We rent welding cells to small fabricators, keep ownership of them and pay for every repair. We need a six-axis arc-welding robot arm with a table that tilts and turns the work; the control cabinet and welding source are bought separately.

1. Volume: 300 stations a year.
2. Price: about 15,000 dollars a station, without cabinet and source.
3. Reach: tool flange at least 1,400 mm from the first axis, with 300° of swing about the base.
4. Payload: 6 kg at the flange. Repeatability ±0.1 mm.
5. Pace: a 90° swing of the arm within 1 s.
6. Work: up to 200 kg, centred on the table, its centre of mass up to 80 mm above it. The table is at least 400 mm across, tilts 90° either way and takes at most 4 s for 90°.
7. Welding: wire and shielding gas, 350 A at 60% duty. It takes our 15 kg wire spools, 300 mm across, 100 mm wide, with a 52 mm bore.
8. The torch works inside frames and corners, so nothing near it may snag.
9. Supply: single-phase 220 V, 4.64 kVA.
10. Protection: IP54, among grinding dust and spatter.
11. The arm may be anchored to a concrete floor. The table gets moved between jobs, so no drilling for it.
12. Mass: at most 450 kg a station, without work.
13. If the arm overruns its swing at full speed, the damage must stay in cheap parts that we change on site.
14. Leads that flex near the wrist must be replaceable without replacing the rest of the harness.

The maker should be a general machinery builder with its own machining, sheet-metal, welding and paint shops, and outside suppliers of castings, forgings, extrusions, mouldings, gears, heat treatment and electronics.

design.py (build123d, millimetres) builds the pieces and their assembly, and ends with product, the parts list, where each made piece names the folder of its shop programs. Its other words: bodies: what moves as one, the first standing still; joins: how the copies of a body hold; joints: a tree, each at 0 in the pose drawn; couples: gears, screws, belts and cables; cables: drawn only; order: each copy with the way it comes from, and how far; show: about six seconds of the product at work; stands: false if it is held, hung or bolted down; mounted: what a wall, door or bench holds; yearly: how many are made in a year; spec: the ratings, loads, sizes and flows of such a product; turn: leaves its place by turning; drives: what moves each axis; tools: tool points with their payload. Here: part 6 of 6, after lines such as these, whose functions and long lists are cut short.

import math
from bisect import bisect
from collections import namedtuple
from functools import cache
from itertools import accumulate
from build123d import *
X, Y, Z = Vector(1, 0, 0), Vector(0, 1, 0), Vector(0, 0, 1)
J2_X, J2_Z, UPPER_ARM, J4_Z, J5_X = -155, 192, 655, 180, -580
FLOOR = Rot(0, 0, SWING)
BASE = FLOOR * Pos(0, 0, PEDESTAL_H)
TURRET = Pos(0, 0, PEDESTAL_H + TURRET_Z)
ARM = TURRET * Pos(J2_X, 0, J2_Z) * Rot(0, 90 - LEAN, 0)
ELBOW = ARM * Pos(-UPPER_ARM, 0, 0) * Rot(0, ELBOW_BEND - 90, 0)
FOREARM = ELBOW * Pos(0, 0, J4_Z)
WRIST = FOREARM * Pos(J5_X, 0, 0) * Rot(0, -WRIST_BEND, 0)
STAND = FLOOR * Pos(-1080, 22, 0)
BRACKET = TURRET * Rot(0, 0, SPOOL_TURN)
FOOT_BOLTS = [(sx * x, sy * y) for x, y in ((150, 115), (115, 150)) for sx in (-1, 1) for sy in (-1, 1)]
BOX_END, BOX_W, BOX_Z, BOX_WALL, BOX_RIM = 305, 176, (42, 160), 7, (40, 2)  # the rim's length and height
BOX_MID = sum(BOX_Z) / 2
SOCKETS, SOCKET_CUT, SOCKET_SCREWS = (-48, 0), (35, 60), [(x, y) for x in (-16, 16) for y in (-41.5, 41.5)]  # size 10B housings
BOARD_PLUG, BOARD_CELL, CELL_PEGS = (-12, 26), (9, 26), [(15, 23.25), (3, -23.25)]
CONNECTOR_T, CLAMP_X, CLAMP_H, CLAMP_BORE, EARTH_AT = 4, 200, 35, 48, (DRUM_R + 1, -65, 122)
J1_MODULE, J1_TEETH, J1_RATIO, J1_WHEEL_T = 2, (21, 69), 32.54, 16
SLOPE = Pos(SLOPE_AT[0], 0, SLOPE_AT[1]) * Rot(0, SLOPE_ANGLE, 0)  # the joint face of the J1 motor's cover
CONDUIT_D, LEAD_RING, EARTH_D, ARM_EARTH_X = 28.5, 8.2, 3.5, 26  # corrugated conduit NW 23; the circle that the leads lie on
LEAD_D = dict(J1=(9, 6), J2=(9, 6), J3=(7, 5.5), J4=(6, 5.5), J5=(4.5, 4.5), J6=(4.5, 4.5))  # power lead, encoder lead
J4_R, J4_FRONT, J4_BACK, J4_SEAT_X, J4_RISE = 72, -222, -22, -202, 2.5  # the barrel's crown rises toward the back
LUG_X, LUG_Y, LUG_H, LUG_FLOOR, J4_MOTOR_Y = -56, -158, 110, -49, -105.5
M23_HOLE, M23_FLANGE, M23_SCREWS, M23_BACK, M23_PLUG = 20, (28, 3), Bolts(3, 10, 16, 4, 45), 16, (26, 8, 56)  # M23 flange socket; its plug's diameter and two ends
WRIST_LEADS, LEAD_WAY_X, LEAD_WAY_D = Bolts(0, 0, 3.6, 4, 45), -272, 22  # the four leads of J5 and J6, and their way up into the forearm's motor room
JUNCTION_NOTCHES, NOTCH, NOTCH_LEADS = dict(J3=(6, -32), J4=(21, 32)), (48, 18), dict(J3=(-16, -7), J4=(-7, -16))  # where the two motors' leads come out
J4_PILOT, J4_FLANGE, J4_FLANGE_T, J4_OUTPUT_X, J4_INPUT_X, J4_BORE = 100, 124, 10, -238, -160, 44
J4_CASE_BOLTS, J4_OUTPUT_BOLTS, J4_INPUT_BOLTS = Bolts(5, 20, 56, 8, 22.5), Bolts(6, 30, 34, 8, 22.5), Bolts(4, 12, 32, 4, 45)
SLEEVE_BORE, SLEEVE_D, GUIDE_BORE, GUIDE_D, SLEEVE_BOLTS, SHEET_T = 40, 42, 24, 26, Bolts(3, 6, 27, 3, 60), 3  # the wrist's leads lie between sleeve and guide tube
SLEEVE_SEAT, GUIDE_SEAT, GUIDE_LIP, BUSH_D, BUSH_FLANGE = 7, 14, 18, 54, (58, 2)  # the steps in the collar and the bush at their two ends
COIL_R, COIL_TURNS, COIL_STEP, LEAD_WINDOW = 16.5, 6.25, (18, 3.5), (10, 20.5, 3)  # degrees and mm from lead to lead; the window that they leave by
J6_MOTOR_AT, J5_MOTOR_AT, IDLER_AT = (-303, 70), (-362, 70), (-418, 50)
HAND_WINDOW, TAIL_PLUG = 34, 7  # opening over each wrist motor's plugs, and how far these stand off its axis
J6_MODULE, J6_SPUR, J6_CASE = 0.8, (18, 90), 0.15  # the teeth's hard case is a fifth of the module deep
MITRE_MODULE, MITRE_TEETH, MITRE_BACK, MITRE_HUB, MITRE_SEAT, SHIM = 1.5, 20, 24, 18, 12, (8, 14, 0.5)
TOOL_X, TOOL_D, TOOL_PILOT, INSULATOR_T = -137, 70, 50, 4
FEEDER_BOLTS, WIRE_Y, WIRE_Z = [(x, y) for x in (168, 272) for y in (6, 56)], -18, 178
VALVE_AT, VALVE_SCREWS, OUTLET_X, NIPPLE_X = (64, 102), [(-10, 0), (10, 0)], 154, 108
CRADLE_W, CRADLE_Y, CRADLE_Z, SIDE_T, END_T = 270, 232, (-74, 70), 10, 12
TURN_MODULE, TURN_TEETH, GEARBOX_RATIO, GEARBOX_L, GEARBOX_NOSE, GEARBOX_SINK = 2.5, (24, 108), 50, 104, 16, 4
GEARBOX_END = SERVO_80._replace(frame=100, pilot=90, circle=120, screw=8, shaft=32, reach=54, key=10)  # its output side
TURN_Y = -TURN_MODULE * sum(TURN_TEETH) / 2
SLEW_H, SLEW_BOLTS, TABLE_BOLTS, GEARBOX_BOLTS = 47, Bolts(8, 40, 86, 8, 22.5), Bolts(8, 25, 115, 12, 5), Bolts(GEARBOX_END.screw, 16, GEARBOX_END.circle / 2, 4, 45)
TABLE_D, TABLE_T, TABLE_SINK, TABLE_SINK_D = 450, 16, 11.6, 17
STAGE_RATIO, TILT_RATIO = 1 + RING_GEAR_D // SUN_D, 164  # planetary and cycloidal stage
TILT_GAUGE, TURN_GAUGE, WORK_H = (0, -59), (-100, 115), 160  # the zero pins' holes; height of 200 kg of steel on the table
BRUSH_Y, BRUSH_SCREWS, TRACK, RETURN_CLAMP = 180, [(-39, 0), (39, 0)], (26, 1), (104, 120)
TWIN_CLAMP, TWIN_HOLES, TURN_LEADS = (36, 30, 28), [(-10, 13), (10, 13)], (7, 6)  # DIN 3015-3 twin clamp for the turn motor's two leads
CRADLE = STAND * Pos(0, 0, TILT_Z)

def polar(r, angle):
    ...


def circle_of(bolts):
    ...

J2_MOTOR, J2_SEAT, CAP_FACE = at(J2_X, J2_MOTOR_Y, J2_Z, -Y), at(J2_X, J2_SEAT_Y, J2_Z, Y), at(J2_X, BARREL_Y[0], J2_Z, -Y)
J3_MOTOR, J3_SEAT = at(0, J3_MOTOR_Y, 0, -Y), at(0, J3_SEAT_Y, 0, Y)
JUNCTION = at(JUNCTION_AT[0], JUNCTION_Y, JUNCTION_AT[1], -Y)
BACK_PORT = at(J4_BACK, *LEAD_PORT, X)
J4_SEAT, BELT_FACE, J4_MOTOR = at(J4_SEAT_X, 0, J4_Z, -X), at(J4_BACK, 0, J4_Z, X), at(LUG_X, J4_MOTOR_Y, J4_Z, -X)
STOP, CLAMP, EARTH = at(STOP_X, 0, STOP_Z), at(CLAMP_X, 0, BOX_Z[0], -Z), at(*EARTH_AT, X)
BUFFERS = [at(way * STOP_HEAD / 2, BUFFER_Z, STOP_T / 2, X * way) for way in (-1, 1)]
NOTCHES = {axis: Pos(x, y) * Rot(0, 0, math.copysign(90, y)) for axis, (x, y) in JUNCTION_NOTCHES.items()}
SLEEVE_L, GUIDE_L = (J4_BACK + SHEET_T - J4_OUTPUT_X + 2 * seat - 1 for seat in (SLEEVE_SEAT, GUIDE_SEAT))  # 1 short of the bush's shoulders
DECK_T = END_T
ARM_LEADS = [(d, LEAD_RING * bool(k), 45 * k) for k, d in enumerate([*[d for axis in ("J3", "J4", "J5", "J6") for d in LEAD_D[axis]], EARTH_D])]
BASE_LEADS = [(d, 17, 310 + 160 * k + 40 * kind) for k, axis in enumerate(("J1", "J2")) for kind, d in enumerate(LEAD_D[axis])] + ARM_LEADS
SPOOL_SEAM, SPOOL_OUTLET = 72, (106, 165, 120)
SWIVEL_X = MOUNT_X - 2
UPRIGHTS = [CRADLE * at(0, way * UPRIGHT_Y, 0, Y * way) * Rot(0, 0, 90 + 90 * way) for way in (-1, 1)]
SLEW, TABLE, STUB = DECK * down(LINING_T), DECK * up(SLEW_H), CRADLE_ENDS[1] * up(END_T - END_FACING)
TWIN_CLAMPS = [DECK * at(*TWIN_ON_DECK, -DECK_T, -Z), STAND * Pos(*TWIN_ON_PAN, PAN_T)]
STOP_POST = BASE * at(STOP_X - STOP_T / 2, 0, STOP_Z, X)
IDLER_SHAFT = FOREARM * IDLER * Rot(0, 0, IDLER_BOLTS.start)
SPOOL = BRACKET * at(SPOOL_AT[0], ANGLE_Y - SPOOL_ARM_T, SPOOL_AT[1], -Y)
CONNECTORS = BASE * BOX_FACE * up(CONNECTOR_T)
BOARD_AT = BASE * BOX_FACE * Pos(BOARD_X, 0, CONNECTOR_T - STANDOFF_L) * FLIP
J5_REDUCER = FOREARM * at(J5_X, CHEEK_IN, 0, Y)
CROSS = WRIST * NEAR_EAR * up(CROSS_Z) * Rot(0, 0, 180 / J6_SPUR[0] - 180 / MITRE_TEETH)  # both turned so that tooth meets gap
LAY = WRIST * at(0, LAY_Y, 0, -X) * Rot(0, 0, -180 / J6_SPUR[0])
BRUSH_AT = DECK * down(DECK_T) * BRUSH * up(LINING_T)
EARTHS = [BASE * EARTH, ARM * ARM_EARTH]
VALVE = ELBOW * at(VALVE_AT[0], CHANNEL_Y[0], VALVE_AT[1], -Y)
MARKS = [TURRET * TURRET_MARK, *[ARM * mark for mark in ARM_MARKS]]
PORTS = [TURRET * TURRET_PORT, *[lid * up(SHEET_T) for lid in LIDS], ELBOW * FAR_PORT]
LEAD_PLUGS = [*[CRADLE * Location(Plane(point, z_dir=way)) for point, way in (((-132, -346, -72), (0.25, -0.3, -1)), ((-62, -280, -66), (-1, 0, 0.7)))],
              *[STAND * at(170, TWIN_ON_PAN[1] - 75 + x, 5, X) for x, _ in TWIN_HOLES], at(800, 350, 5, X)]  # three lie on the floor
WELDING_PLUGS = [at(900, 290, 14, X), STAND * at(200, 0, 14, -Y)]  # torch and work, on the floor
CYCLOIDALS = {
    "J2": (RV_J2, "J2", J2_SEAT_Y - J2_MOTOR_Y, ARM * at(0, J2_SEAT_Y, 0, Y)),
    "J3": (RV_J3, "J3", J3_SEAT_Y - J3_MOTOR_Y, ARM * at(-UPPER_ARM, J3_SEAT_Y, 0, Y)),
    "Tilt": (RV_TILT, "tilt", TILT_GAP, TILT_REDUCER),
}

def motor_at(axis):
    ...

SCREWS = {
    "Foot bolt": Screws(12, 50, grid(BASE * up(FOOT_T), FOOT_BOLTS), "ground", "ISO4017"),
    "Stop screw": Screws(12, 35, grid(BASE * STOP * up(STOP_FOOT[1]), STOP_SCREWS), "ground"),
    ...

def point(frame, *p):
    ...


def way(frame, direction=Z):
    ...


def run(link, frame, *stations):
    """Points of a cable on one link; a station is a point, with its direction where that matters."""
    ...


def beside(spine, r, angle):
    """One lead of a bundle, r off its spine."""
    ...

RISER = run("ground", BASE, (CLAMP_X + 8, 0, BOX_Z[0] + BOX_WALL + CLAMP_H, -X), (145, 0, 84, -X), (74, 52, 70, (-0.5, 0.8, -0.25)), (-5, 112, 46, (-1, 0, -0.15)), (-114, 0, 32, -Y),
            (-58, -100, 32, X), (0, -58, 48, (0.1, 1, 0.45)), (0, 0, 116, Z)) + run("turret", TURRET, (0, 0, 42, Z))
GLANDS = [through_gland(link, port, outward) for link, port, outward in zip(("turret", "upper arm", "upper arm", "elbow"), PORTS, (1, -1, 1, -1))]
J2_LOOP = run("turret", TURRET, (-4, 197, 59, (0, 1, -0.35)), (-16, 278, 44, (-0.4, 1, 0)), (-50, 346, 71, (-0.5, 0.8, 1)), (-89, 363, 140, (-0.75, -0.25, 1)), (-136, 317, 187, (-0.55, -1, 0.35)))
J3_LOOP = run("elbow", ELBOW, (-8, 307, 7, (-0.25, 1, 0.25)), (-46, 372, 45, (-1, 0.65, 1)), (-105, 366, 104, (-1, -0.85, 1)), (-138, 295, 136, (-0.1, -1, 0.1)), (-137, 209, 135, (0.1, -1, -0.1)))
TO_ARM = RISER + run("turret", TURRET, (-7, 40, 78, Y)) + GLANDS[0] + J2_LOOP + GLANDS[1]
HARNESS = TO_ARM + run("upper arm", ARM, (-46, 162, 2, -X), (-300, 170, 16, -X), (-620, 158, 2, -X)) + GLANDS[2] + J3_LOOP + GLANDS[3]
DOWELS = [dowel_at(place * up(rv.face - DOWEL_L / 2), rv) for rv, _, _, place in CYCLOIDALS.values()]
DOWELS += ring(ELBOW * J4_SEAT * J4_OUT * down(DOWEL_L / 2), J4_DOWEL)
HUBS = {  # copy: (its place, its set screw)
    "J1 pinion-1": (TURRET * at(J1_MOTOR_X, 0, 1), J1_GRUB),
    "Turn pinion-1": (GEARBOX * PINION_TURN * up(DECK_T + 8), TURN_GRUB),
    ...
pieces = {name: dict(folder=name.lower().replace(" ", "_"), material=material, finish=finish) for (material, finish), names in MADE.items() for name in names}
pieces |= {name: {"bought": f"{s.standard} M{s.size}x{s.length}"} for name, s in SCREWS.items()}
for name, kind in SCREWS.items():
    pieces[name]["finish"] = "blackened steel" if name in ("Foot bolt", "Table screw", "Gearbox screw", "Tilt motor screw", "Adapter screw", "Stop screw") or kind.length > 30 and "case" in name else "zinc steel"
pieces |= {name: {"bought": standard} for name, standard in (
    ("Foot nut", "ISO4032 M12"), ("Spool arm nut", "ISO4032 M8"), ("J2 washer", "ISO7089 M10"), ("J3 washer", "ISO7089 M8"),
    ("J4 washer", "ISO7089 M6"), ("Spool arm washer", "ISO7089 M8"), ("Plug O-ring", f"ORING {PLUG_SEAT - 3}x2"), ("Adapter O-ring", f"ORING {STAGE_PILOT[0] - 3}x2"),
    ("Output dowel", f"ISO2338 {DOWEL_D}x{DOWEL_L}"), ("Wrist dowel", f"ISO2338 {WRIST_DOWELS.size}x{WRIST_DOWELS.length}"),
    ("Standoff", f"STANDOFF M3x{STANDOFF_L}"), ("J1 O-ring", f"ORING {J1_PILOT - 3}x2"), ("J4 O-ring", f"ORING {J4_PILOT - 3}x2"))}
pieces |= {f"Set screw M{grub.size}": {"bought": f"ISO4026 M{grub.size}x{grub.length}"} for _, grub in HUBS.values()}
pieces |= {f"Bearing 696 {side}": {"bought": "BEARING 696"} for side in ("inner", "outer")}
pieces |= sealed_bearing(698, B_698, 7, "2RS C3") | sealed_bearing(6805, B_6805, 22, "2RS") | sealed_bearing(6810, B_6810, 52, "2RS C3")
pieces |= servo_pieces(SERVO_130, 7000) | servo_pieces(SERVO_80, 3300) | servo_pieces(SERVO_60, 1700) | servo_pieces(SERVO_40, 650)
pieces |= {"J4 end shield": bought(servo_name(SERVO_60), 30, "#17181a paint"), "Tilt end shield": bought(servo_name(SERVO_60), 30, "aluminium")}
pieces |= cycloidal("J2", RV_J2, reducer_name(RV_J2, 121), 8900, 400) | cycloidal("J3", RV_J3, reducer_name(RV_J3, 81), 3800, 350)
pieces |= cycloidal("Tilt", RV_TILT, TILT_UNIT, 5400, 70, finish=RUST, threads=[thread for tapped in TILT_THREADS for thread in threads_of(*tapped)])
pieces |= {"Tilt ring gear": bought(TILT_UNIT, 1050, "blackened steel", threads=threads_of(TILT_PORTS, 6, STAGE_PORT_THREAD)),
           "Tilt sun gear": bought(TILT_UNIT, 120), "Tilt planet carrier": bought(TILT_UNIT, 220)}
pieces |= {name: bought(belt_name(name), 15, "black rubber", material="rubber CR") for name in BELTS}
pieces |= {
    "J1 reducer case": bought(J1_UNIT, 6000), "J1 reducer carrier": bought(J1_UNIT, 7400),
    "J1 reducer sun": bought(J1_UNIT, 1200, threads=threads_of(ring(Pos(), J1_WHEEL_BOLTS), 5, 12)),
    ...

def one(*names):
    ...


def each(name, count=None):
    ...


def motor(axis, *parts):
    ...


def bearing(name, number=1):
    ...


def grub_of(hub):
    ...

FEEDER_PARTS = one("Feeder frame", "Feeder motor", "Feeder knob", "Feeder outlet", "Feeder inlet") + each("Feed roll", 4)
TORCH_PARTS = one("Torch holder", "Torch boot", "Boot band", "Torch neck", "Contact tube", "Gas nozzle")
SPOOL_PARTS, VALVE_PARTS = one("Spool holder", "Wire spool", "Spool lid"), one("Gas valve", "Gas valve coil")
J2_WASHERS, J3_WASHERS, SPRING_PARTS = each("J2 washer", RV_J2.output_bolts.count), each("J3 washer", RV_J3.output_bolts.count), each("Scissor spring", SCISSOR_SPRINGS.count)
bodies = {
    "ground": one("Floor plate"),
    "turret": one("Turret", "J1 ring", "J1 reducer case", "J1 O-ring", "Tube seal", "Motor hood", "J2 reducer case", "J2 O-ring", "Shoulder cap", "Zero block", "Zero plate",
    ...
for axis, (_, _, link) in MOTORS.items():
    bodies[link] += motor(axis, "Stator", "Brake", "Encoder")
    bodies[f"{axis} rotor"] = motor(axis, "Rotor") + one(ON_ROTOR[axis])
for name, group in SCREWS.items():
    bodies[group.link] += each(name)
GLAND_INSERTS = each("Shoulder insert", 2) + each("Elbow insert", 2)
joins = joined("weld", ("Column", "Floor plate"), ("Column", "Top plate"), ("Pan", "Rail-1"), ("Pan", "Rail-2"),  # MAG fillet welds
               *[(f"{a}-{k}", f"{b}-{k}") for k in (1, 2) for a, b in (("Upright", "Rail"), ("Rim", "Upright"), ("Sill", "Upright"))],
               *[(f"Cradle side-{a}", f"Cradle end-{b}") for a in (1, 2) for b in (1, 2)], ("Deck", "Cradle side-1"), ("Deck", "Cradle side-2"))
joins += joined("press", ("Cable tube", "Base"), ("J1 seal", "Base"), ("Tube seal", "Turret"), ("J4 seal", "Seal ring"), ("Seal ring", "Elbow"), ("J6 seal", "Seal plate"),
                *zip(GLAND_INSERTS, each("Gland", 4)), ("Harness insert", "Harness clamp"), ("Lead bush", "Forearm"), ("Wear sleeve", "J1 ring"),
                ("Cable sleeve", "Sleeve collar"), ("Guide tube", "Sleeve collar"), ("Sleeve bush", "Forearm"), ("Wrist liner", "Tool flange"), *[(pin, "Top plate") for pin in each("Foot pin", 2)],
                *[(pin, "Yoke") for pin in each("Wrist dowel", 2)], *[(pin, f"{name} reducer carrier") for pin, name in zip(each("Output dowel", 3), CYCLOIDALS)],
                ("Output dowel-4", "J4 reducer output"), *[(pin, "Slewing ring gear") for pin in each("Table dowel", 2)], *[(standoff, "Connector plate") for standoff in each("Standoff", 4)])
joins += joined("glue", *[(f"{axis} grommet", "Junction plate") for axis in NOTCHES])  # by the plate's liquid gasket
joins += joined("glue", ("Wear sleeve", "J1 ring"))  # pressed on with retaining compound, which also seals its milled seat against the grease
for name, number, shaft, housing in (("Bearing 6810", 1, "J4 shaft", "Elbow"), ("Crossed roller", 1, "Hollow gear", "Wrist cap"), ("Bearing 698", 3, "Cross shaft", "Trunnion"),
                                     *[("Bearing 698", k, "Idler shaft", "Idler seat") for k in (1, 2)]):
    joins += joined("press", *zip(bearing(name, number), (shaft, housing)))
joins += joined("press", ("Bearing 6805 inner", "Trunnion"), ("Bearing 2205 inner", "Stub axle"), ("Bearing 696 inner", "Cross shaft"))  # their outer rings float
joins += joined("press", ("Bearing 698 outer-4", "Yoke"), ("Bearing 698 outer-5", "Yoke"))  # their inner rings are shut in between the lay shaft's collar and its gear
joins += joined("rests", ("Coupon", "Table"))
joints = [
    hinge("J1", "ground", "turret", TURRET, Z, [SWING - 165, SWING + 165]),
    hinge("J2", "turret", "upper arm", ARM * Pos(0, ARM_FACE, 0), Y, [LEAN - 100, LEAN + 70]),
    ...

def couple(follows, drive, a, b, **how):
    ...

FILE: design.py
couples = [
    couple("J1 wheel", "J1", "J1 reducer sun", "J1 reducer carrier", ratio=-J1_RATIO, unit=True),
    couple("J1 rotor", "J1 wheel", "J1 pinion", "J1 wheel", ratio=J1_TEETH[1] / J1_TEETH[0]),
    couple("J2 rotor", "J2", "J2 input gear", "J2 reducer carrier", ratio=121, unit=True),
    couple("J3 rotor", "J3", "J3 input gear", "J3 reducer carrier", ratio=-81, unit=True),
    couple("J4 shaft", "J4", "J4 wave generator", "J4 reducer output", ratio=-50, unit=True),
    couple("J4 rotor", "J4 shaft", "J4 motor pulley", "J4 pulley", belt="J4 belt-1"),
    couple("J5 input", "J5", "J5 wave generator", "J5 reducer output", ratio=-50, unit=True),
    couple("J5 rotor", "J5 input", "Small pulley-1", "J5 pulley", belt="J5 belt-1"),
    couple("J6 lay shaft", "J6", "Lay shaft", "Hollow gear", ratio=J6_SPUR[1] / J6_SPUR[0]),
    couple("J6 cross shaft", "J6 lay shaft", "Mitre gear-1", "Mitre gear-2", ratio=-1),
    couple("J6 idler", "J6 cross shaft", "Small pulley-3", "Large pulley-2", belt="J6 wrist belt-1"),
    couple("J6 rotor", "J6 idler", "Small pulley-2", "Large pulley-1", belt="J6 motor belt-1"),
    couple("tilt stage", "tilt", "Tilt input gear", "Tilt reducer carrier", ratio=TILT_RATIO, unit=True),
    couple("tilt rotor", "tilt stage", "Tilt sun gear", "Tilt planet carrier", ratio=STAGE_RATIO, unit=True),
    couple("turn pinion", "turn", "Turn pinion", "Slewing ring gear", ratio=-TURN_TEETH[1] / TURN_TEETH[0]),
    couple("turn rotor", "turn pinion", "Gearbox input", "Gearbox output", ratio=GEARBOX_RATIO, unit=True),
]
# Rated and peak N m, and degrees a second at 3000 rpm (turn at 2600). The drivers limit J4, J5, J6, tilt and turn to what their reducers, belts and gears bear.
# Tilt: 200 kg of steel on the upright table ask 460 N m; the motor gives 1.27 N m x 3 x 164 x 0.77 = 480 for good, and its brake holds 1.3 x 492 = 640. Its driver stops at 600, which can still lift the stand if an empty table jams on something standing on the floor.
# Turn: the peak puts 222 N m and 7.9 kN on the gearbox's shaft.
RATINGS = dict(J1=(410, 1225, 163), J2=(490, 1450, 149), J3=(160, 480, 222), J4=(51, 127, 169), J5=(14, 34, 270), J6=(11, 20, 398), tilt=(480, 600, 36), turn=(480, 1000, 70))
drives = [dict(joint=axis, by=motor(axis, "Stator", "Rotor"), rated=rated, peak=peak, speed=speed, brake=True, **({"with": "J5"} if axis == "J6" else {}))
          for axis, (rated, peak, speed) in RATINGS.items()]


def cable(d, *runs, finish="black rubber"):
    return dict(d=d, finish=finish, through=[station for stations in runs for station in stations])


SOCKET_BACK = BOX_END - 13


def from_socket(kind, k):
    return run("ground", BASE, (SOCKET_BACK, SOCKETS[kind] + 14 * (k % 2) - 7, BOX_MID + 18 * (k // 2 - 1), -X))


def to_wrist_socket(k):
    return run("elbow", ELBOW * BACK_PORT, *[(*circle_of(WRIST_LEADS)[k], z, Z) for z in (-76, -M23_BACK)])


def coil(k):
    """A lead's way from the collar's window to the bush's. Its turns open and close by 1.1 mm as J4 turns,
    and leave 0.9 m between plug and lead bush, so that J4 twists it by under 180 degrees a metre."""
    turn, (apart, stagger) = 360 * COIL_TURNS, COIL_STEP
    length, window = SLEEVE_L + 1 - 3 * stagger, GUIDE_SEAT - SLEEVE_SEAT
    start = J4_BACK + SHEET_T + SLEEVE_SEAT - (3 - k) * stagger
    ease = [(0, -window - (3 - k) * stagger, 0), (0, 0, 0), (22, 16, 48)]  # degrees round, mm along, slope
    steady = [(55 + (turn - 110) * i / 36, 21 + (length - 42) * i / 36, 74) for i in range(37)]
    stations = []
    for angle, along, slope in [*ease, *steady, *[(turn - a, length - p, s) for a, p, s in ease[:0:-1]], (turn, length + window + k * stagger, 0)]:
        angle, (ahead, round_) = angle + (k - 1.5) * apart, polar(1, slope)
        stations += run("elbow" if along < length / 2 else "forearm", FOREARM, (start - along, *polar(COIL_R, angle), (-ahead, *polar(round_, angle + 90))))
    return stations


def wrist_lead(k):
    """From the plug on the elbow's back through the J4 sleeve, up through the lead bush and to a plug on its motor's end."""
    (u, v), side = circle_of(WRIST_LEADS)[k], 1 if k < 2 else -1
    (x, level), tail, inner = J6_MOTOR_AT if k < 2 else J5_MOTOR_AT, side * 50.5, k in (1, 2)
    level += TAIL_PLUG * (-1 if inner else 1)
    if k < 2:
        to_plug = [(LEAD_WAY_X + u, 22, level, Y), (LEAD_WAY_X + u - 15, tail, level, -X)]
    else:  # over the J6 motor
        to_plug = [(-293, -14 - 10 * inner, 94, (-1, -0.5, 0)), (-318, -28 - 12 * inner, 94, (-1, -0.6, -0.1)), (-341, -48 - 4 * inner, (94 + level) / 2 - 2, (-1, -0.3, -0.6 - 0.8 * inner))]
    y, z = polar(COIL_R, (k - 1.5) * COIL_STEP[0])
    behind = run("elbow", ELBOW * BACK_PORT, (u, v, M23_PLUG[2], Z)) + run("elbow", ELBOW, (58 + 5 * k, 44, 148, (0, -0.7, 1)), (14, y, J4_Z + z, -X))
    return behind + coil(k) + run("forearm", FOREARM, (LEAD_WAY_X + u, v, 36, Z), (LEAD_WAY_X + u, v, 49, Z), *to_plug, (x + 1, tail, level, -X))


def turn_lead(k):
    """Clamped on the cradle and on the pan; the loop between them is 0.54 m long, and the tilt's ends ask 0.45 m."""
    (x, z), (out, back) = TWIN_HOLES[k], ((53, 49), (49, 122))[k]
    through = lambda link, clamp: run(link, clamp, *[(x, way * TWIN_CLAMP[1] / 2, z, -Y) for way in (1, -1)])
    to_clamp = run("cradle", motor_at("turn"), (0, -out, -back, -Y)) + run("cradle", CRADLE, (90 + 14 * k, TURN_Y + 6, -50 - 50 * k, Z))
    loop = run("cradle", CRADLE, (90 + x, 25, -50, (0.2, 0.5, -1))) + run("ground", STAND, (170 + x, 55, 170, -Z))  # under the side plate's edge
    return to_clamp + through("cradle", TWIN_CLAMPS[0]) + loop + through("ground", TWIN_CLAMPS[1]) + plug_end(2 + k)


def through_notch(axis, kind):
    return run("elbow", ELBOW * JUNCTION * NOTCHES[axis], *[(NOTCH_LEADS[axis][kind], 0, z, Z) for z in (-22, 5)])


TO_MOTOR = {  # power lead, encoder lead
    "J1": (run("turret", TURRET, (16, 46, 92, (0.3, 1, 0.6)), (50, 73, 104, X), (80, 72, 104, X)), run("turret", TURRET, (2, 12, 150, Z), (45, 34, 192, X), (81, 38, 194, X))),
    "J2": (run("turret", TURRET, (-12, -28, 140, (-0.3, -0.3, 1)), (-77, -47, 192, (-1, 0, 0.2))),
           run("turret", TURRET, (-14, -16, 120, (-0.3, -0.3, 1)), (-62, -45, 166, (-1, -0.4, 0.1)), (-81, -74, 170, -Y), (-86, -112, 184, (-0.4, -1, 0.4)), (-106, -138, 192, (-1, -0.4, 0)))),
    "J3": [run("elbow", ELBOW, (-110, 40, 88)) + through_notch("J3", kind) + run("elbow", ELBOW, *end) for kind, end in enumerate((
        [(-76, -84, 28), (-53, -82, 4, (1, 0.2, -0.5))], [(-70, -98, 12), (-45, -145, 0, (0.2, -1, 0))]))],
    "J4": [run("elbow", ELBOW, (-112, 45, 98)) + through_notch("J4", kind) + run("elbow", ELBOW, *end) for kind, end in enumerate((
        [(-63, -92, 114, (0, -0.5, 1)), (-85, J4_MOTOR_Y, 143, (-1, 0, 0.3))], [(-86, -92, 106), (-122, J4_MOTOR_Y, 129), (-156, J4_MOTOR_Y, 145, (-1, 0, 0.3))]))],
    "J5": (to_wrist_socket(2), to_wrist_socket(3)),
    "J6": (to_wrist_socket(0), to_wrist_socket(1)),
}
TORCH_CABLE = run("elbow", ELBOW, (80, WIRE_Y, WIRE_Z, -X), (0, 0, J4_Z, -X)) + run(
    "forearm", FOREARM, (J4_OUTPUT_X - GUIDE_LIP, 0, 0, -X), (-345, -4, -36, (-1, 0, -0.55)), (-420, -4, -54, -X), (-500, 0, -30, (-1, 0, 0.45))) + run(
    "wrist", WRIST, (-4, 0, 0, (-1, 0, 0.3)), (-72, 0, 0, -X), (SWIVEL_X, 0, 0, -X))  # only J4 twists it, by 180 degrees a metre at most


def plug_end(k):
    return run("ground", LEAD_PLUGS[k], (0, 0, 0, Z))


# Supply, from a control cabinet and a welding source that are left out:
#   220 V AC, 21 A: eight servo drivers, each with overload protection. J1 and J2 (1.5 kW, 18 A peak), J3 (750 W, 13 A), J4 (400 W, 8 A), J5 and J6 (100 W, 3 A) through socket 1,
#     each by a power lead with phases, earth and brake pair, those of J1 to J3 on two contacts a phase; tilt (400 W) and turn (750 W) through their own plugs.
#     The power and encoder leads of J5 and J6 are parted at the wrist socket, so that their coil in J4 is renewed alone.
#   24 V DC, 5 A: eight brake relays, in the power leads; the cabinet's stop button opens the drivers' contactor and these relays.
#   5 V DC, 2 A: eight absolute encoders, each on its driver's serial input; J1 to J6 through socket 2, with 3.6 V from the battery board; tilt and turn with 3.6 V from the cells on their drivers.
#   Earth: from socket 1 to the earth screws of base and upper arm, and in each power lead to its motor's frame.
#   24 V DC, 5 A, from the welding source: feeder motor and gas valve, by the control lead; the collision sensor reaches the stop input through the torch cable and this lead.
#   Welding current, 350 A: by the thick cable to the feeder's outlet, by the torch cable to the contact tube, and back through coupon, table, earth brush and return cable;
#     table and brush are insulated from the slewing ring and the cradle.
#   Gas: from the valve's long barb through the valve, the hose, the feeder's outlet and the torch cable to the nozzle.
cables = [
    *[cable(LEAD_D[axis][kind], from_socket(kind, k), beside(RISER if k < 2 else HARNESS, *BASE_LEADS[2 * k + kind][1:]), leads[kind])
      for k, (axis, leads) in enumerate(TO_MOTOR.items()) for kind in (0, 1)],
    *[cable(d, wrist_lead(k)) for k, d in enumerate(LEAD_D["J6"] + LEAD_D["J5"])],
    cable(3, run("ground", BOARD_AT, (*BOARD_PLUG, 8, Z)), run("ground", BASE, (272, 24, BOX_MID + 26), (SOCKET_BACK, 8, BOX_MID + 26, X)), finish="red rubber"),
    cable(3.5, run("ground", BASE, (SOCKET_BACK, SOCKETS[0], BOX_MID + 26, -X), (200, -32, 128)), run("ground", BASE * EARTH, (30, 0, 12, (-1, 0, -0.6)), (19, 0, 2.6, -X)), finish="green rubber"),  # earth
    cable(EARTH_D, run("ground", BASE, (SOCKET_BACK, SOCKETS[0], BOX_MID - 26, -X)), beside(TO_ARM, *ARM_LEADS[-1][1:]),
          run("upper arm", EARTHS[1], (44, 0, 26, -Z), (19, 0, 2.6, -X)), finish="green rubber"),  # the upper arm's earth
    cable(CONDUIT_D, GLANDS[0][1:], J2_LOOP, GLANDS[1][:2], finish="black plastic"),  # corrugated conduits round the two loops
    cable(CONDUIT_D, GLANDS[2][1:], J3_LOOP, GLANDS[3][:2], finish="black plastic"),
    cable(22, TORCH_CABLE, finish="black plastic"),
    cable(11, run("turret", SPOOL, (*SPOOL_OUTLET, Y)), run("turret", TURRET, (318, -233, 536), (377, -50, 806), (362, 184, 1039)),
          run("elbow", ELBOW, (1006, 289, -79), (840, 158, 161), (549, 6, 188), (385, WIRE_Y, WIRE_Z, -X)), finish="black plastic"),  # wire conduit, 2 m: with bends of R115, the furthest pose asks 1.96 m
    cable(14, run("elbow", ELBOW, (140, WIRE_Y + 13, WIRE_Z, Y), (120, 110, 120), (90, 215, 20)), run("upper arm", TURRET, (-265, 260, 535), (-15, 230, 394)),
          run("turret", TURRET, (267, 130, 246), (459, 100, 56)), run("ground", Pos(), (540, 170, 400), (700, 260, 60)), run("ground", WELDING_PLUGS[0], (0, 0, 0, Z))),  # welding current
    cable(14, run("cradle", BRUSH_AT, (0, 0, -24, -Z)), run("cradle", CRADLE, (50, 186, -12, X), (*RETURN_CLAMP, CRADLE_Z[1] - DECK_T - CLAMP_H, -Y), (96, 66, -40, -Z)),
          run("ground", STAND, (180, 180, 120, -Z)), run("ground", WELDING_PLUGS[1], (0, 0, 0, Z))),  # its return, with a loop for the tilt
    cable(8, run("elbow", VALVE, (0, 0, -16, -Z)), run("elbow", ELBOW, (88, -20, 120), (NIPPLE_X, WIRE_Y, WIRE_Z - 20, Z))),  # gas hose
    cable(7, run("elbow", ELBOW, (212, WIRE_Y + 76, WIRE_Z + 14, Y), (130, 170, 130), (0, 235, -65)), run("upper arm", TURRET, (-509, 240, 520), (-432, 250, 343), (-338, 260, 228)),
          run("turret", TURRET, (-233, 300, 150), (60, 300, 70)), run("ground", Pos(), (330, 290, 420), (620, 330, 50)), plug_end(4)),  # control lead
    *[cable(2.5, run("elbow", VALVE, (dx, 41, 26, Y)), run("elbow", ELBOW, (74 + dx, -52, 176), (78 + dx, -12, 198), (70 + dx, 50, 192), (120, 84, 160), (185 + dx, WIRE_Y + 70, WIRE_Z - 6, -Y)), finish=finish)
      for dx, finish in ((-3, "red rubber"), (3, "black rubber"))],
    cable(11, run("elbow", ELBOW, (-150, 104, 100, (-1, 0.2, 0.3)), (-222, 100, 170), (-196, 80, 246), (-140, 62, 270), (-112, 52, 277, X))),  # spare signal lead, its two cores left open
    *[cable(2.5, run("elbow", ELBOW, (-112, 52, 277, X), *end), finish="yellow rubber") for end in ([(-72, 58, 286), (-71, 60, 308), (-93, 60, 321)], [(-80, 56, 276), (-49, 52, 270)])],
    cable(7, run("ground", motor_at("tilt"), (10, -36, -40, X)), run("ground", CRADLE, (-70, -330, -46)), plug_end(0)),
    cable(6, run("ground", motor_at("tilt"), (0, -39, -109, -Y)), run("ground", CRADLE, (-20, -385, -62), (-40, -322, -84)), plug_end(1)),
    *[cable(d, turn_lead(k)) for k, d in enumerate(TURN_LEADS)],
]


def put(names, frame=None, direction=Z, travel=60, **more):
    names = one(names) if isinstance(names, str) and names[0] != "@" else [names] if isinstance(names, str) else names
    return dict(put=names, **({"from": way(frame, direction), "travel": travel} if frame else {}), **more)


def drive_in(*names):
    return [put(each(name), SCREWS[name].places[0], Z, SCREWS[name].length + 2) for name in names]


def drive_each(name):
    """Screws that point different ways."""
    return [put(copy, place, Z, SCREWS[name].length + 2) for copy, place in zip(each(name), SCREWS[name].places)]


def drive_inside(name, rise, clear=2):
    """Screws that are brought in from above or below before they are driven."""
    return dict(put=each(name), path=[way(SCREWS[name].places[0]) * (SCREWS[name].length + clear), Z * rise])


def group(name, steps, frame, direction=Z, travel=100):
    return [dict(group=name, steps=steps), put(f"@{name}", frame, direction, travel)]


def fit_hub(name, frame, direction=Z, travel=60, reach=28):
    (copy,) = one(name)
    return [put(copy, frame, direction, travel), put(grub_of(copy), HUBS[copy][0], -X, reach)]


def fit_belt(name):
    """An endless belt, slipped over its pulleys while the drive is slack and then tensioned; "wound" is the nearest word"""
    return dict(put=one(name), in_place="wound")


def with_o_ring(axis, parts, frame, travel, more=()):
    return group(f"{axis} reducer", [put(one(*parts)), dict(put=one(f"{axis} O-ring"), in_place="opened"), *more], frame, Z, travel)


def wrist_motor(axis, number):
    steps = [put(f"Motor plate-{number}"), put(motor(axis), motor_at(axis), -Z, 30), *drive_in(f"{axis} motor screw"), *fit_hub(f"Small pulley-{number}", motor_at(axis), Z, 25)]
    return [*group(f"{axis} motor", steps, motor_at(axis), Z, 140), *drive_in(f"{axis} plate screw")]


def fit_cycloidal(name, frame, travel, *inside):
    k = list(CYCLOIDALS).index(name)
    return with_o_ring(name, (f"{name} reducer case", f"{name} reducer carrier", *inside), frame, travel, [put(f"Output dowel-{k + 1}", DOWELS[k], Z, 15)])


def geared_motor(name, gear="input gear"):
    """The input gear is screwed to the shaft on the bench, and goes in with the motor."""
    rv, axis, gap, _ = CYCLOIDALS[name]
    steps = [put(motor(axis)), put(f"{name} {gear}", motor_at(axis)), *drive_in(f"{name} gear screw")]
    return [*group(f"{axis} motor", steps, motor_at(axis), -Z, 200), *drive_in(f"{name} motor screw")]


def fit_gland(k):
    return group(f"gland {k + 1}", [put(f"Gland-{k + 1}"), put(GLAND_INSERTS[k], PORTS[k], -Z, 30)], PORTS[k], Z, 20)


order = [
    put("Floor plate"), put("Column", FLOOR), put("Top plate", FLOOR), put(each("Anchor", 4), FLOOR),
    put(each("Foot pin", 2), FLOOR), put("Base", FLOOR), *drive_in("Foot bolt"),
    *[dict(put=[f"Foot nut-{k}"], path=[-Z * 25, way(FLOOR, (x, y, 0))]) for k, (x, y) in enumerate(FOOT_BOLTS, 1)],
    *group("stop", [put("Stop post"), *[put(f"Stop buffer-{k}", STOP_POST * p, Z, 15) for k, p in enumerate(BUFFERS, 1)]], FLOOR), *drive_in("Stop screw", "Drain plug"),
    put("Earth lug", FLOOR, X, 160), put("Toothed washer", FLOOR, X, 160), *drive_in("Earth screw"),
    *group("harness clamp", [put("Harness clamp"), put("Harness insert", FLOOR, X, 20)], FLOOR, X, 130), *drive_in("Clamp screw"),
    put("Cable tube", FLOOR, Z, 50), put("J1 seal", FLOOR, Z, 100), *group("J1 ring", [put("J1 ring"), put("Wear sleeve", FLOOR, -Z, 20)], FLOOR),
    *with_o_ring("J1", ("J1 reducer case", "J1 reducer carrier", "J1 reducer sun"), TURRET, 120), *drive_in("J1 carrier screw", "J1 case screw"),
    put("J1 wheel", FLOOR), *drive_in("J1 wheel screw"),
    *group("turret", [put("Turret"), put("Tube seal", TURRET, -Z), *fit_gland(0), *drive_in("Turret gland screw")], TURRET), *drive_in("Turret screw", "Filler plug"),
    put("Spool angle", BRACKET, -Y), *drive_in("Angle screw"),
    *group("J1 motor", [put(motor("J1")), *fit_hub("J1 pinion", TURRET, -Z)], TURRET, Z, 320), *drive_in("J1 motor screw"),
    *fit_cycloidal("J2", TURRET * J2_SEAT, 100), *drive_in("J2 case screw", "J2 grease plug", "Barrel plug"),
    *geared_motor("J2"),
    put("Upper arm", TURRET, Y), put(J2_WASHERS, TURRET, Y, 90), *drive_in("J2 output screw"),
    put("Earth lug-2", TURRET, Y, 90), put("Toothed washer-2", TURRET, Y, 90), *drive_in("Arm earth screw"),
    *group("elbow", [
        put("Elbow"), *fit_gland(3), put("Zero plate-4", ELBOW, Y, 20), put("Wrist socket", ELBOW, X, 25),
        *drive_in("Elbow gland screw", "Elbow mark screw", "Wrist socket screw"),
        *fit_cycloidal("J3", ELBOW * J3_SEAT, 150), *drive_in("J3 case screw"),
        *geared_motor("J3"), *drive_each("J3 grease plug"),
        *group("junction", [put("Junction plate"), *[put(f"{axis} grommet", ELBOW, -Y, 10) for axis in NOTCHES]], ELBOW, -Y, 40), *drive_in("Junction screw"),
        *with_o_ring("J4", ("J4 reducer case", "J4 reducer output", "J4 wave generator"), ELBOW * J4_SEAT, 220,
                     [put("J4 shaft", ELBOW, X), *drive_in("J4 shaft screw"), put("Output dowel-4", DOWELS[3], Z, 15)]),
        *drive_in("J4 case screw"), *group("seal ring", [put("Seal ring"), put("J4 seal", ELBOW, X, 20)], ELBOW, -X, 40),
        put(bearing("Bearing 6810"), ELBOW, X), *fit_hub("J4 pulley", ELBOW, X, reach=70), *drive_in("Access plug"), put("Slide plate", ELBOW, X),
        *group("J4 motor", [put(motor("J4")), *fit_hub("J4 motor pulley", ELBOW, X)], ELBOW, -X, 220), *drive_in("J4 motor screw"), fit_belt("J4 belt"), *drive_in("Tension screw"),
        put("Belt cover", ELBOW, X), *drive_in("Belt cover screw"),
        *group("sleeve", [put("Sleeve collar"), put("Guide tube", ELBOW, -X, 20), put("Cable sleeve", ELBOW, -X, 250)], ELBOW, X, 250), *drive_in("Collar screw"),  # with the leads coiled in it
        put("Wrist plug", ELBOW, X, 20)], ELBOW, -Y),
    put(J3_WASHERS, TURRET, Y, 70), *drive_in("J3 output screw"), put(one("Shoulder lid", "Elbow lid"), ARM, Y), *drive_in("Lid screw"),
    *fit_gland(1), *fit_gland(2), *drive_in("Arm gland screw"),
    *[step for k, mark in enumerate(MARKS, 1) for step in (put(f"Zero block-{k}", mark, Z, 20), put(f"Zero plate-{k}", mark, Z, 20))], *drive_in("Turret mark screw", "Arm mark screw"),
    *group("forearm", [put("Forearm"), put("Sleeve bush", FOREARM, X, 25)], FOREARM, -X, 60), put(each("J4 washer", J4_OUTPUT_BOLTS.count), FOREARM, -X, 30), *drive_in("J4 output screw"),
    dict(put=one("Lead bush"), path=[way(FOREARM, move) for move in (-Z * 30, -X * 100, -Z * 100)]),
    dict(put=one("J5 reducer case", "J5 reducer output", "J5 wave generator"), path=[-Y * 40, way(FOREARM, -X) * 130]), *drive_in("J5 case screw"),
    dict(group="yoke", steps=[put("Yoke"), put("Gear grease plug-1", WRIST, X, 10)]),
    dict(put=["@yoke"], path=[-Y * 1.7, way(WRIST, -X) * 130]), *drive_in("Yoke screw"),
    *group("ear plug", [put("Ear plug"), dict(put=one("Plug O-ring"), in_place="opened")], WRIST, -Y, 70), put("Circlip", WRIST, -Y, 60),
    *group("lay shaft", [put("Lay shaft"), put(bearing("Bearing 698", 5), LAY, -Z, 85), put("Lay spacer", LAY, -Z, 85), put("Lay sleeve", LAY, -Z, 85),
                         put(bearing("Bearing 698", 4), LAY, -Z, 40), put("Gear spacer", LAY, -Z, 25), put("Shim-2", LAY, -Z, 25), put("Key-3", LAY, X, 6)], LAY, Z, 100), *drive_in("Sleeve screw"),
    dict(put=one("Mitre gear-2"), path=[way(LAY, -Z) * (MITRE_SEAT + 1), way(CROSS) * 60]), put(grub_of("Mitre gear-2"), LAY, -X, 45),
    dict(group="cross shaft", steps=[put("Cross shaft"), put(bearing("Bearing 698", 3), CROSS, Z, 35), put("Shim-1", CROSS, -Z), put(each("Key", 2), CROSS, X, 6),
                                     *fit_hub("Mitre gear-1", CROSS, -Z), put(bearing("Bearing 696"), CROSS, -Z, 10)]),
    *group("trunnion", [put("Trunnion"), put("@cross shaft", CROSS, -Z, 50)], CROSS, Z, 70), *drive_in("Trunnion screw"),
    put(bearing("Bearing 6805"), CROSS, Z, 30), put("Cheek cap", CROSS, Z, 50), *drive_in("Cheek cap screw"), *fit_hub("Large pulley-2", CROSS, Z, 20),
    put(each("Wrist dowel", 2), LAY, Z, 20),
    dict(group="J6 gear", steps=[put("Hollow gear"), put(SPRING_PARTS, LAY, Z, 20), put("Scissor gear", LAY, Z, 20)]),
    *group("J6 output", [put("Wrist cap"), put(bearing("Crossed roller"), LAY, -Z, 30), put("@J6 gear", LAY, -Z, 30), *drive_in("J6 grease plug")], LAY, Z, 40), *drive_in("Cap fixing screw"),
    *group("seal plate", [put("Seal plate"), put("J6 seal", LAY, -Z, 20)], LAY, Z, 20), *drive_in("Wrist cap screw"),
    put("Tool flange", LAY, Z, 30), *drive_in("Flange screw"), put("Gear grease plug-2", WRIST, X, 10),
    dict(group="idler shaft", steps=[put("Idler shaft"), put(bearing("Bearing 698", 2), CROSS, -Z, 40)]),
    *group("idler", [put("Idler seat"), put("@idler shaft", CROSS, Z, 40), put(bearing("Bearing 698", 1), CROSS, -Z, 30),
                     put("Idler washer", CROSS, -Z, 10), *drive_in("Idler end screw"), put("Idler key", IDLER_SHAFT, X, 6),
                     *fit_hub("Large pulley-1", CROSS, Z, 30), *fit_hub("Small pulley-3", CROSS, Z, 20)], CROSS, Z, 60),
    *drive_in("Idler screw"), *fit_hub("J5 pulley", J5_REDUCER, Z, 20),

    *wrist_motor("J5", 1), *wrist_motor("J6", 2), fit_belt("J6 motor belt"), fit_belt("J6 wrist belt"), fit_belt("J5 belt"),  # the inner belt first; the idler is set, then the motor
    put("Side gasket-1", FOREARM, -Y, 30), put("Side gasket-2", FOREARM, Y, 30), put("Near cover", FOREARM, -Y, 30), put("Far cover", FOREARM, Y, 30),
    *drive_in("Near cover screw", "Far cover screw"),
    put("Hood gasket", TURRET * SLOPE, Z, 130), put("Motor hood", TURRET * SLOPE, Z, 130), *drive_in("Hood screw"),
    put("Cap gasket", TURRET, -Y, 90), put("Shoulder cap", TURRET, -Y, 90), *drive_in("Shoulder cap screw"),
    *group("connector plate", [put("Connector plate"), put(each("Standoff", 4), CONNECTORS, Z, 15), put("Battery board", BOARD_AT, Z, 20), *drive_in("Board screw"),
                               put(each("Socket", 2), CONNECTORS, Z, 30), *drive_in("Socket screw")], CONNECTORS), *drive_in("Connector plate screw"),
    *group("spool", [put("Spool arm"), put(SPOOL_PARTS, SPOOL), *drive_in("Spindle screw")], SPOOL),
    put(each("Spool arm washer", 2), SPOOL, Z, 12), *drive_in("Spool arm bolt"), put(each("Spool arm nut", 2), SPOOL, -Z, 14),
    *group("gas valve", [put("Feeder channel"), put(VALVE_PARTS, VALVE, Z, 20), *drive_in("Valve screw")], ELBOW, X, 120),
    put("Feeder plate", ELBOW, X, 100), *drive_in("Shelf screw"), put(FEEDER_PARTS, ELBOW), *drive_in("Feeder screw"),
    put("Wrist liner", LAY, Z, 65), put("Torch dowel", LAY, Z, 20), put("Insulator", LAY, Z, 20), put("Torch mount", LAY, Z, 20), put(each("Shoulder washer", 6), LAY, Z, 20),
    *drive_in("Torch screw"), put(TORCH_PARTS + one("Torch swivel"), LAY, Z, 30),
    *group("positioner", [
        put("Pan"), put(each("Rail", 2), STAND), put(each("Upright", 2), STAND), put(each("Sill", 2), STAND), put(each("Rim", 2), STAND, Z, 460),
        *fit_cycloidal("Tilt", UPRIGHTS[0], 100, "Tilt input gear", "Tilt planet carrier"), drive_inside("Tilt case screw", 220, 26),
        *group("ring gear", [put("Tilt ring gear"), *drive_each("Tilt grease plug"), dict(put=one("Adapter O-ring"), in_place="opened")], STAND, -Y, 60),
        put("Motor adapter", STAND, -Y), *drive_in("Adapter screw"),
        dict(group="cradle", steps=[put("Deck"), put("Cradle end-1", STAND, -Y), put("Cradle end-2", STAND, Y), put("Cradle side-1", STAND, -X), put("Cradle side-2", STAND, X)]),
        dict(put=["@cradle"], path=[way(STAND, Y) * 11, Z * 200]), drive_inside("Tilt output screw", -130),
        *geared_motor("Tilt", "sun gear"), put(each("Lead plug", 2), STAND, -Y),
        put("Stub axle", STAND, Y, 90), drive_inside("Stub axle screw", -130), put(bearing("Bearing 2205"), STAND, Y, 70), put("Bearing housing", STAND, Y, 70), *drive_in("Housing screw"),
        dict(put=one("Gearbox case", "Gearbox output", "Gearbox input"), path=[-Z * (GEARBOX_END.spigot + 0.5), way(STAND, Y) * 7, -Z * 190]), *drive_in("Gearbox screw"),
        put(motor("turn"), STAND, -Z, 80), put(each("Turn motor screw"), STAND, -Z, 150), dict(put=[grub_of("Gearbox input-1")], path=[way(STAND, Y) * 40, -Z * 100]),
        put(one("Slewing ring inner", "Slewing ring gear"), STAND), *drive_in("Slewing ring screw"), *fit_hub("Turn pinion", STAND),
        put("Brush pad", STAND), put(one("Brush holder", "Brush"), STAND), put(each("Brush bush", 2), STAND), put("Return clamp", STAND, -Z, 140), *drive_in("Brush screw", "Return clamp screw"),
        put("Lead clamp-1", STAND, -Z, 140), put("Lead clamp-2", STAND, X), put("Deck clamp screw", STAND, -Z, 180), *drive_in("Pan clamp screw"),
        put(each("Table dowel", 2), STAND), put("Table lining", STAND), put("Table", STAND), *[put(each(name, TABLE_BOLTS.count), STAND) for name in ("Table bush", "Table washer")],
        *drive_in("Table screw"), put("Coupon", STAND)], STAND, -X),
    put(each("Lead plug", 5)[2:] + each("Welding plug", 2), FLOOR, X, 200),
]

SEAM = [dict(zip(("J1", "J2", "J3", "J5"), pose)) for pose in (
    (3.2, -0.9, -18, 28.4), (4.1, 3.3, -26.7, 32.9), (5.2, 6.4, -33.1, 36.2), (4.7, 9.4, -39.3, 39.5), (3.7, 13.1, -47, 43.5))]

product = {
    "name": "Six-axis MIG welding robot with tilt-turn positioner",
    "yearly": 300,
    "pieces": pieces,
    "bodies": bodies,
    "joins": joins,
    "joints": joints,
    "couples": couples,
    "drives": drives,
    "tools": [{"on": "Tool flange-1", "at": point(WRIST, TOOL_X, 0, 0), "payload_kg": 6}, {"on": "Table-1", "at": point(TABLE, 0, 0, TABLE_T + WORK_H / 2), "payload_kg": 200}],
    "cables": cables,
    "order": order,
    "show": [
        {"move": SEAM[0], "seconds": 1},
        *[{"move": pose, "seconds": 0.6, "steady": True} for pose in SEAM[1:]],
        {"move": {"J1": 5, "J2": 25, "J3": -35, "J5": 25}, "seconds": 0.5},  # up
        {"move": {"J1": 40, "J2": 25, "J3": 0, "J4": 70, "J5": -40, "J6": 360, "tilt": -8, "turn": 120}, "seconds": 2},
        {"move": {"J1": 0, "J2": 0, "J3": 0, "J4": 0, "J5": 0, "J6": 0, "tilt": 0, "turn": 0}, "seconds": 2},
    ],
    "stands": False,
    "mounted": one("Floor plate", "Pan") + each("Anchor", 4) + each("Rail", 2),
    "spec": {"grams": 166000 + 65000 + 146000 + 27000, "volts": 220, "watts": 4640, "ip": 54},
}
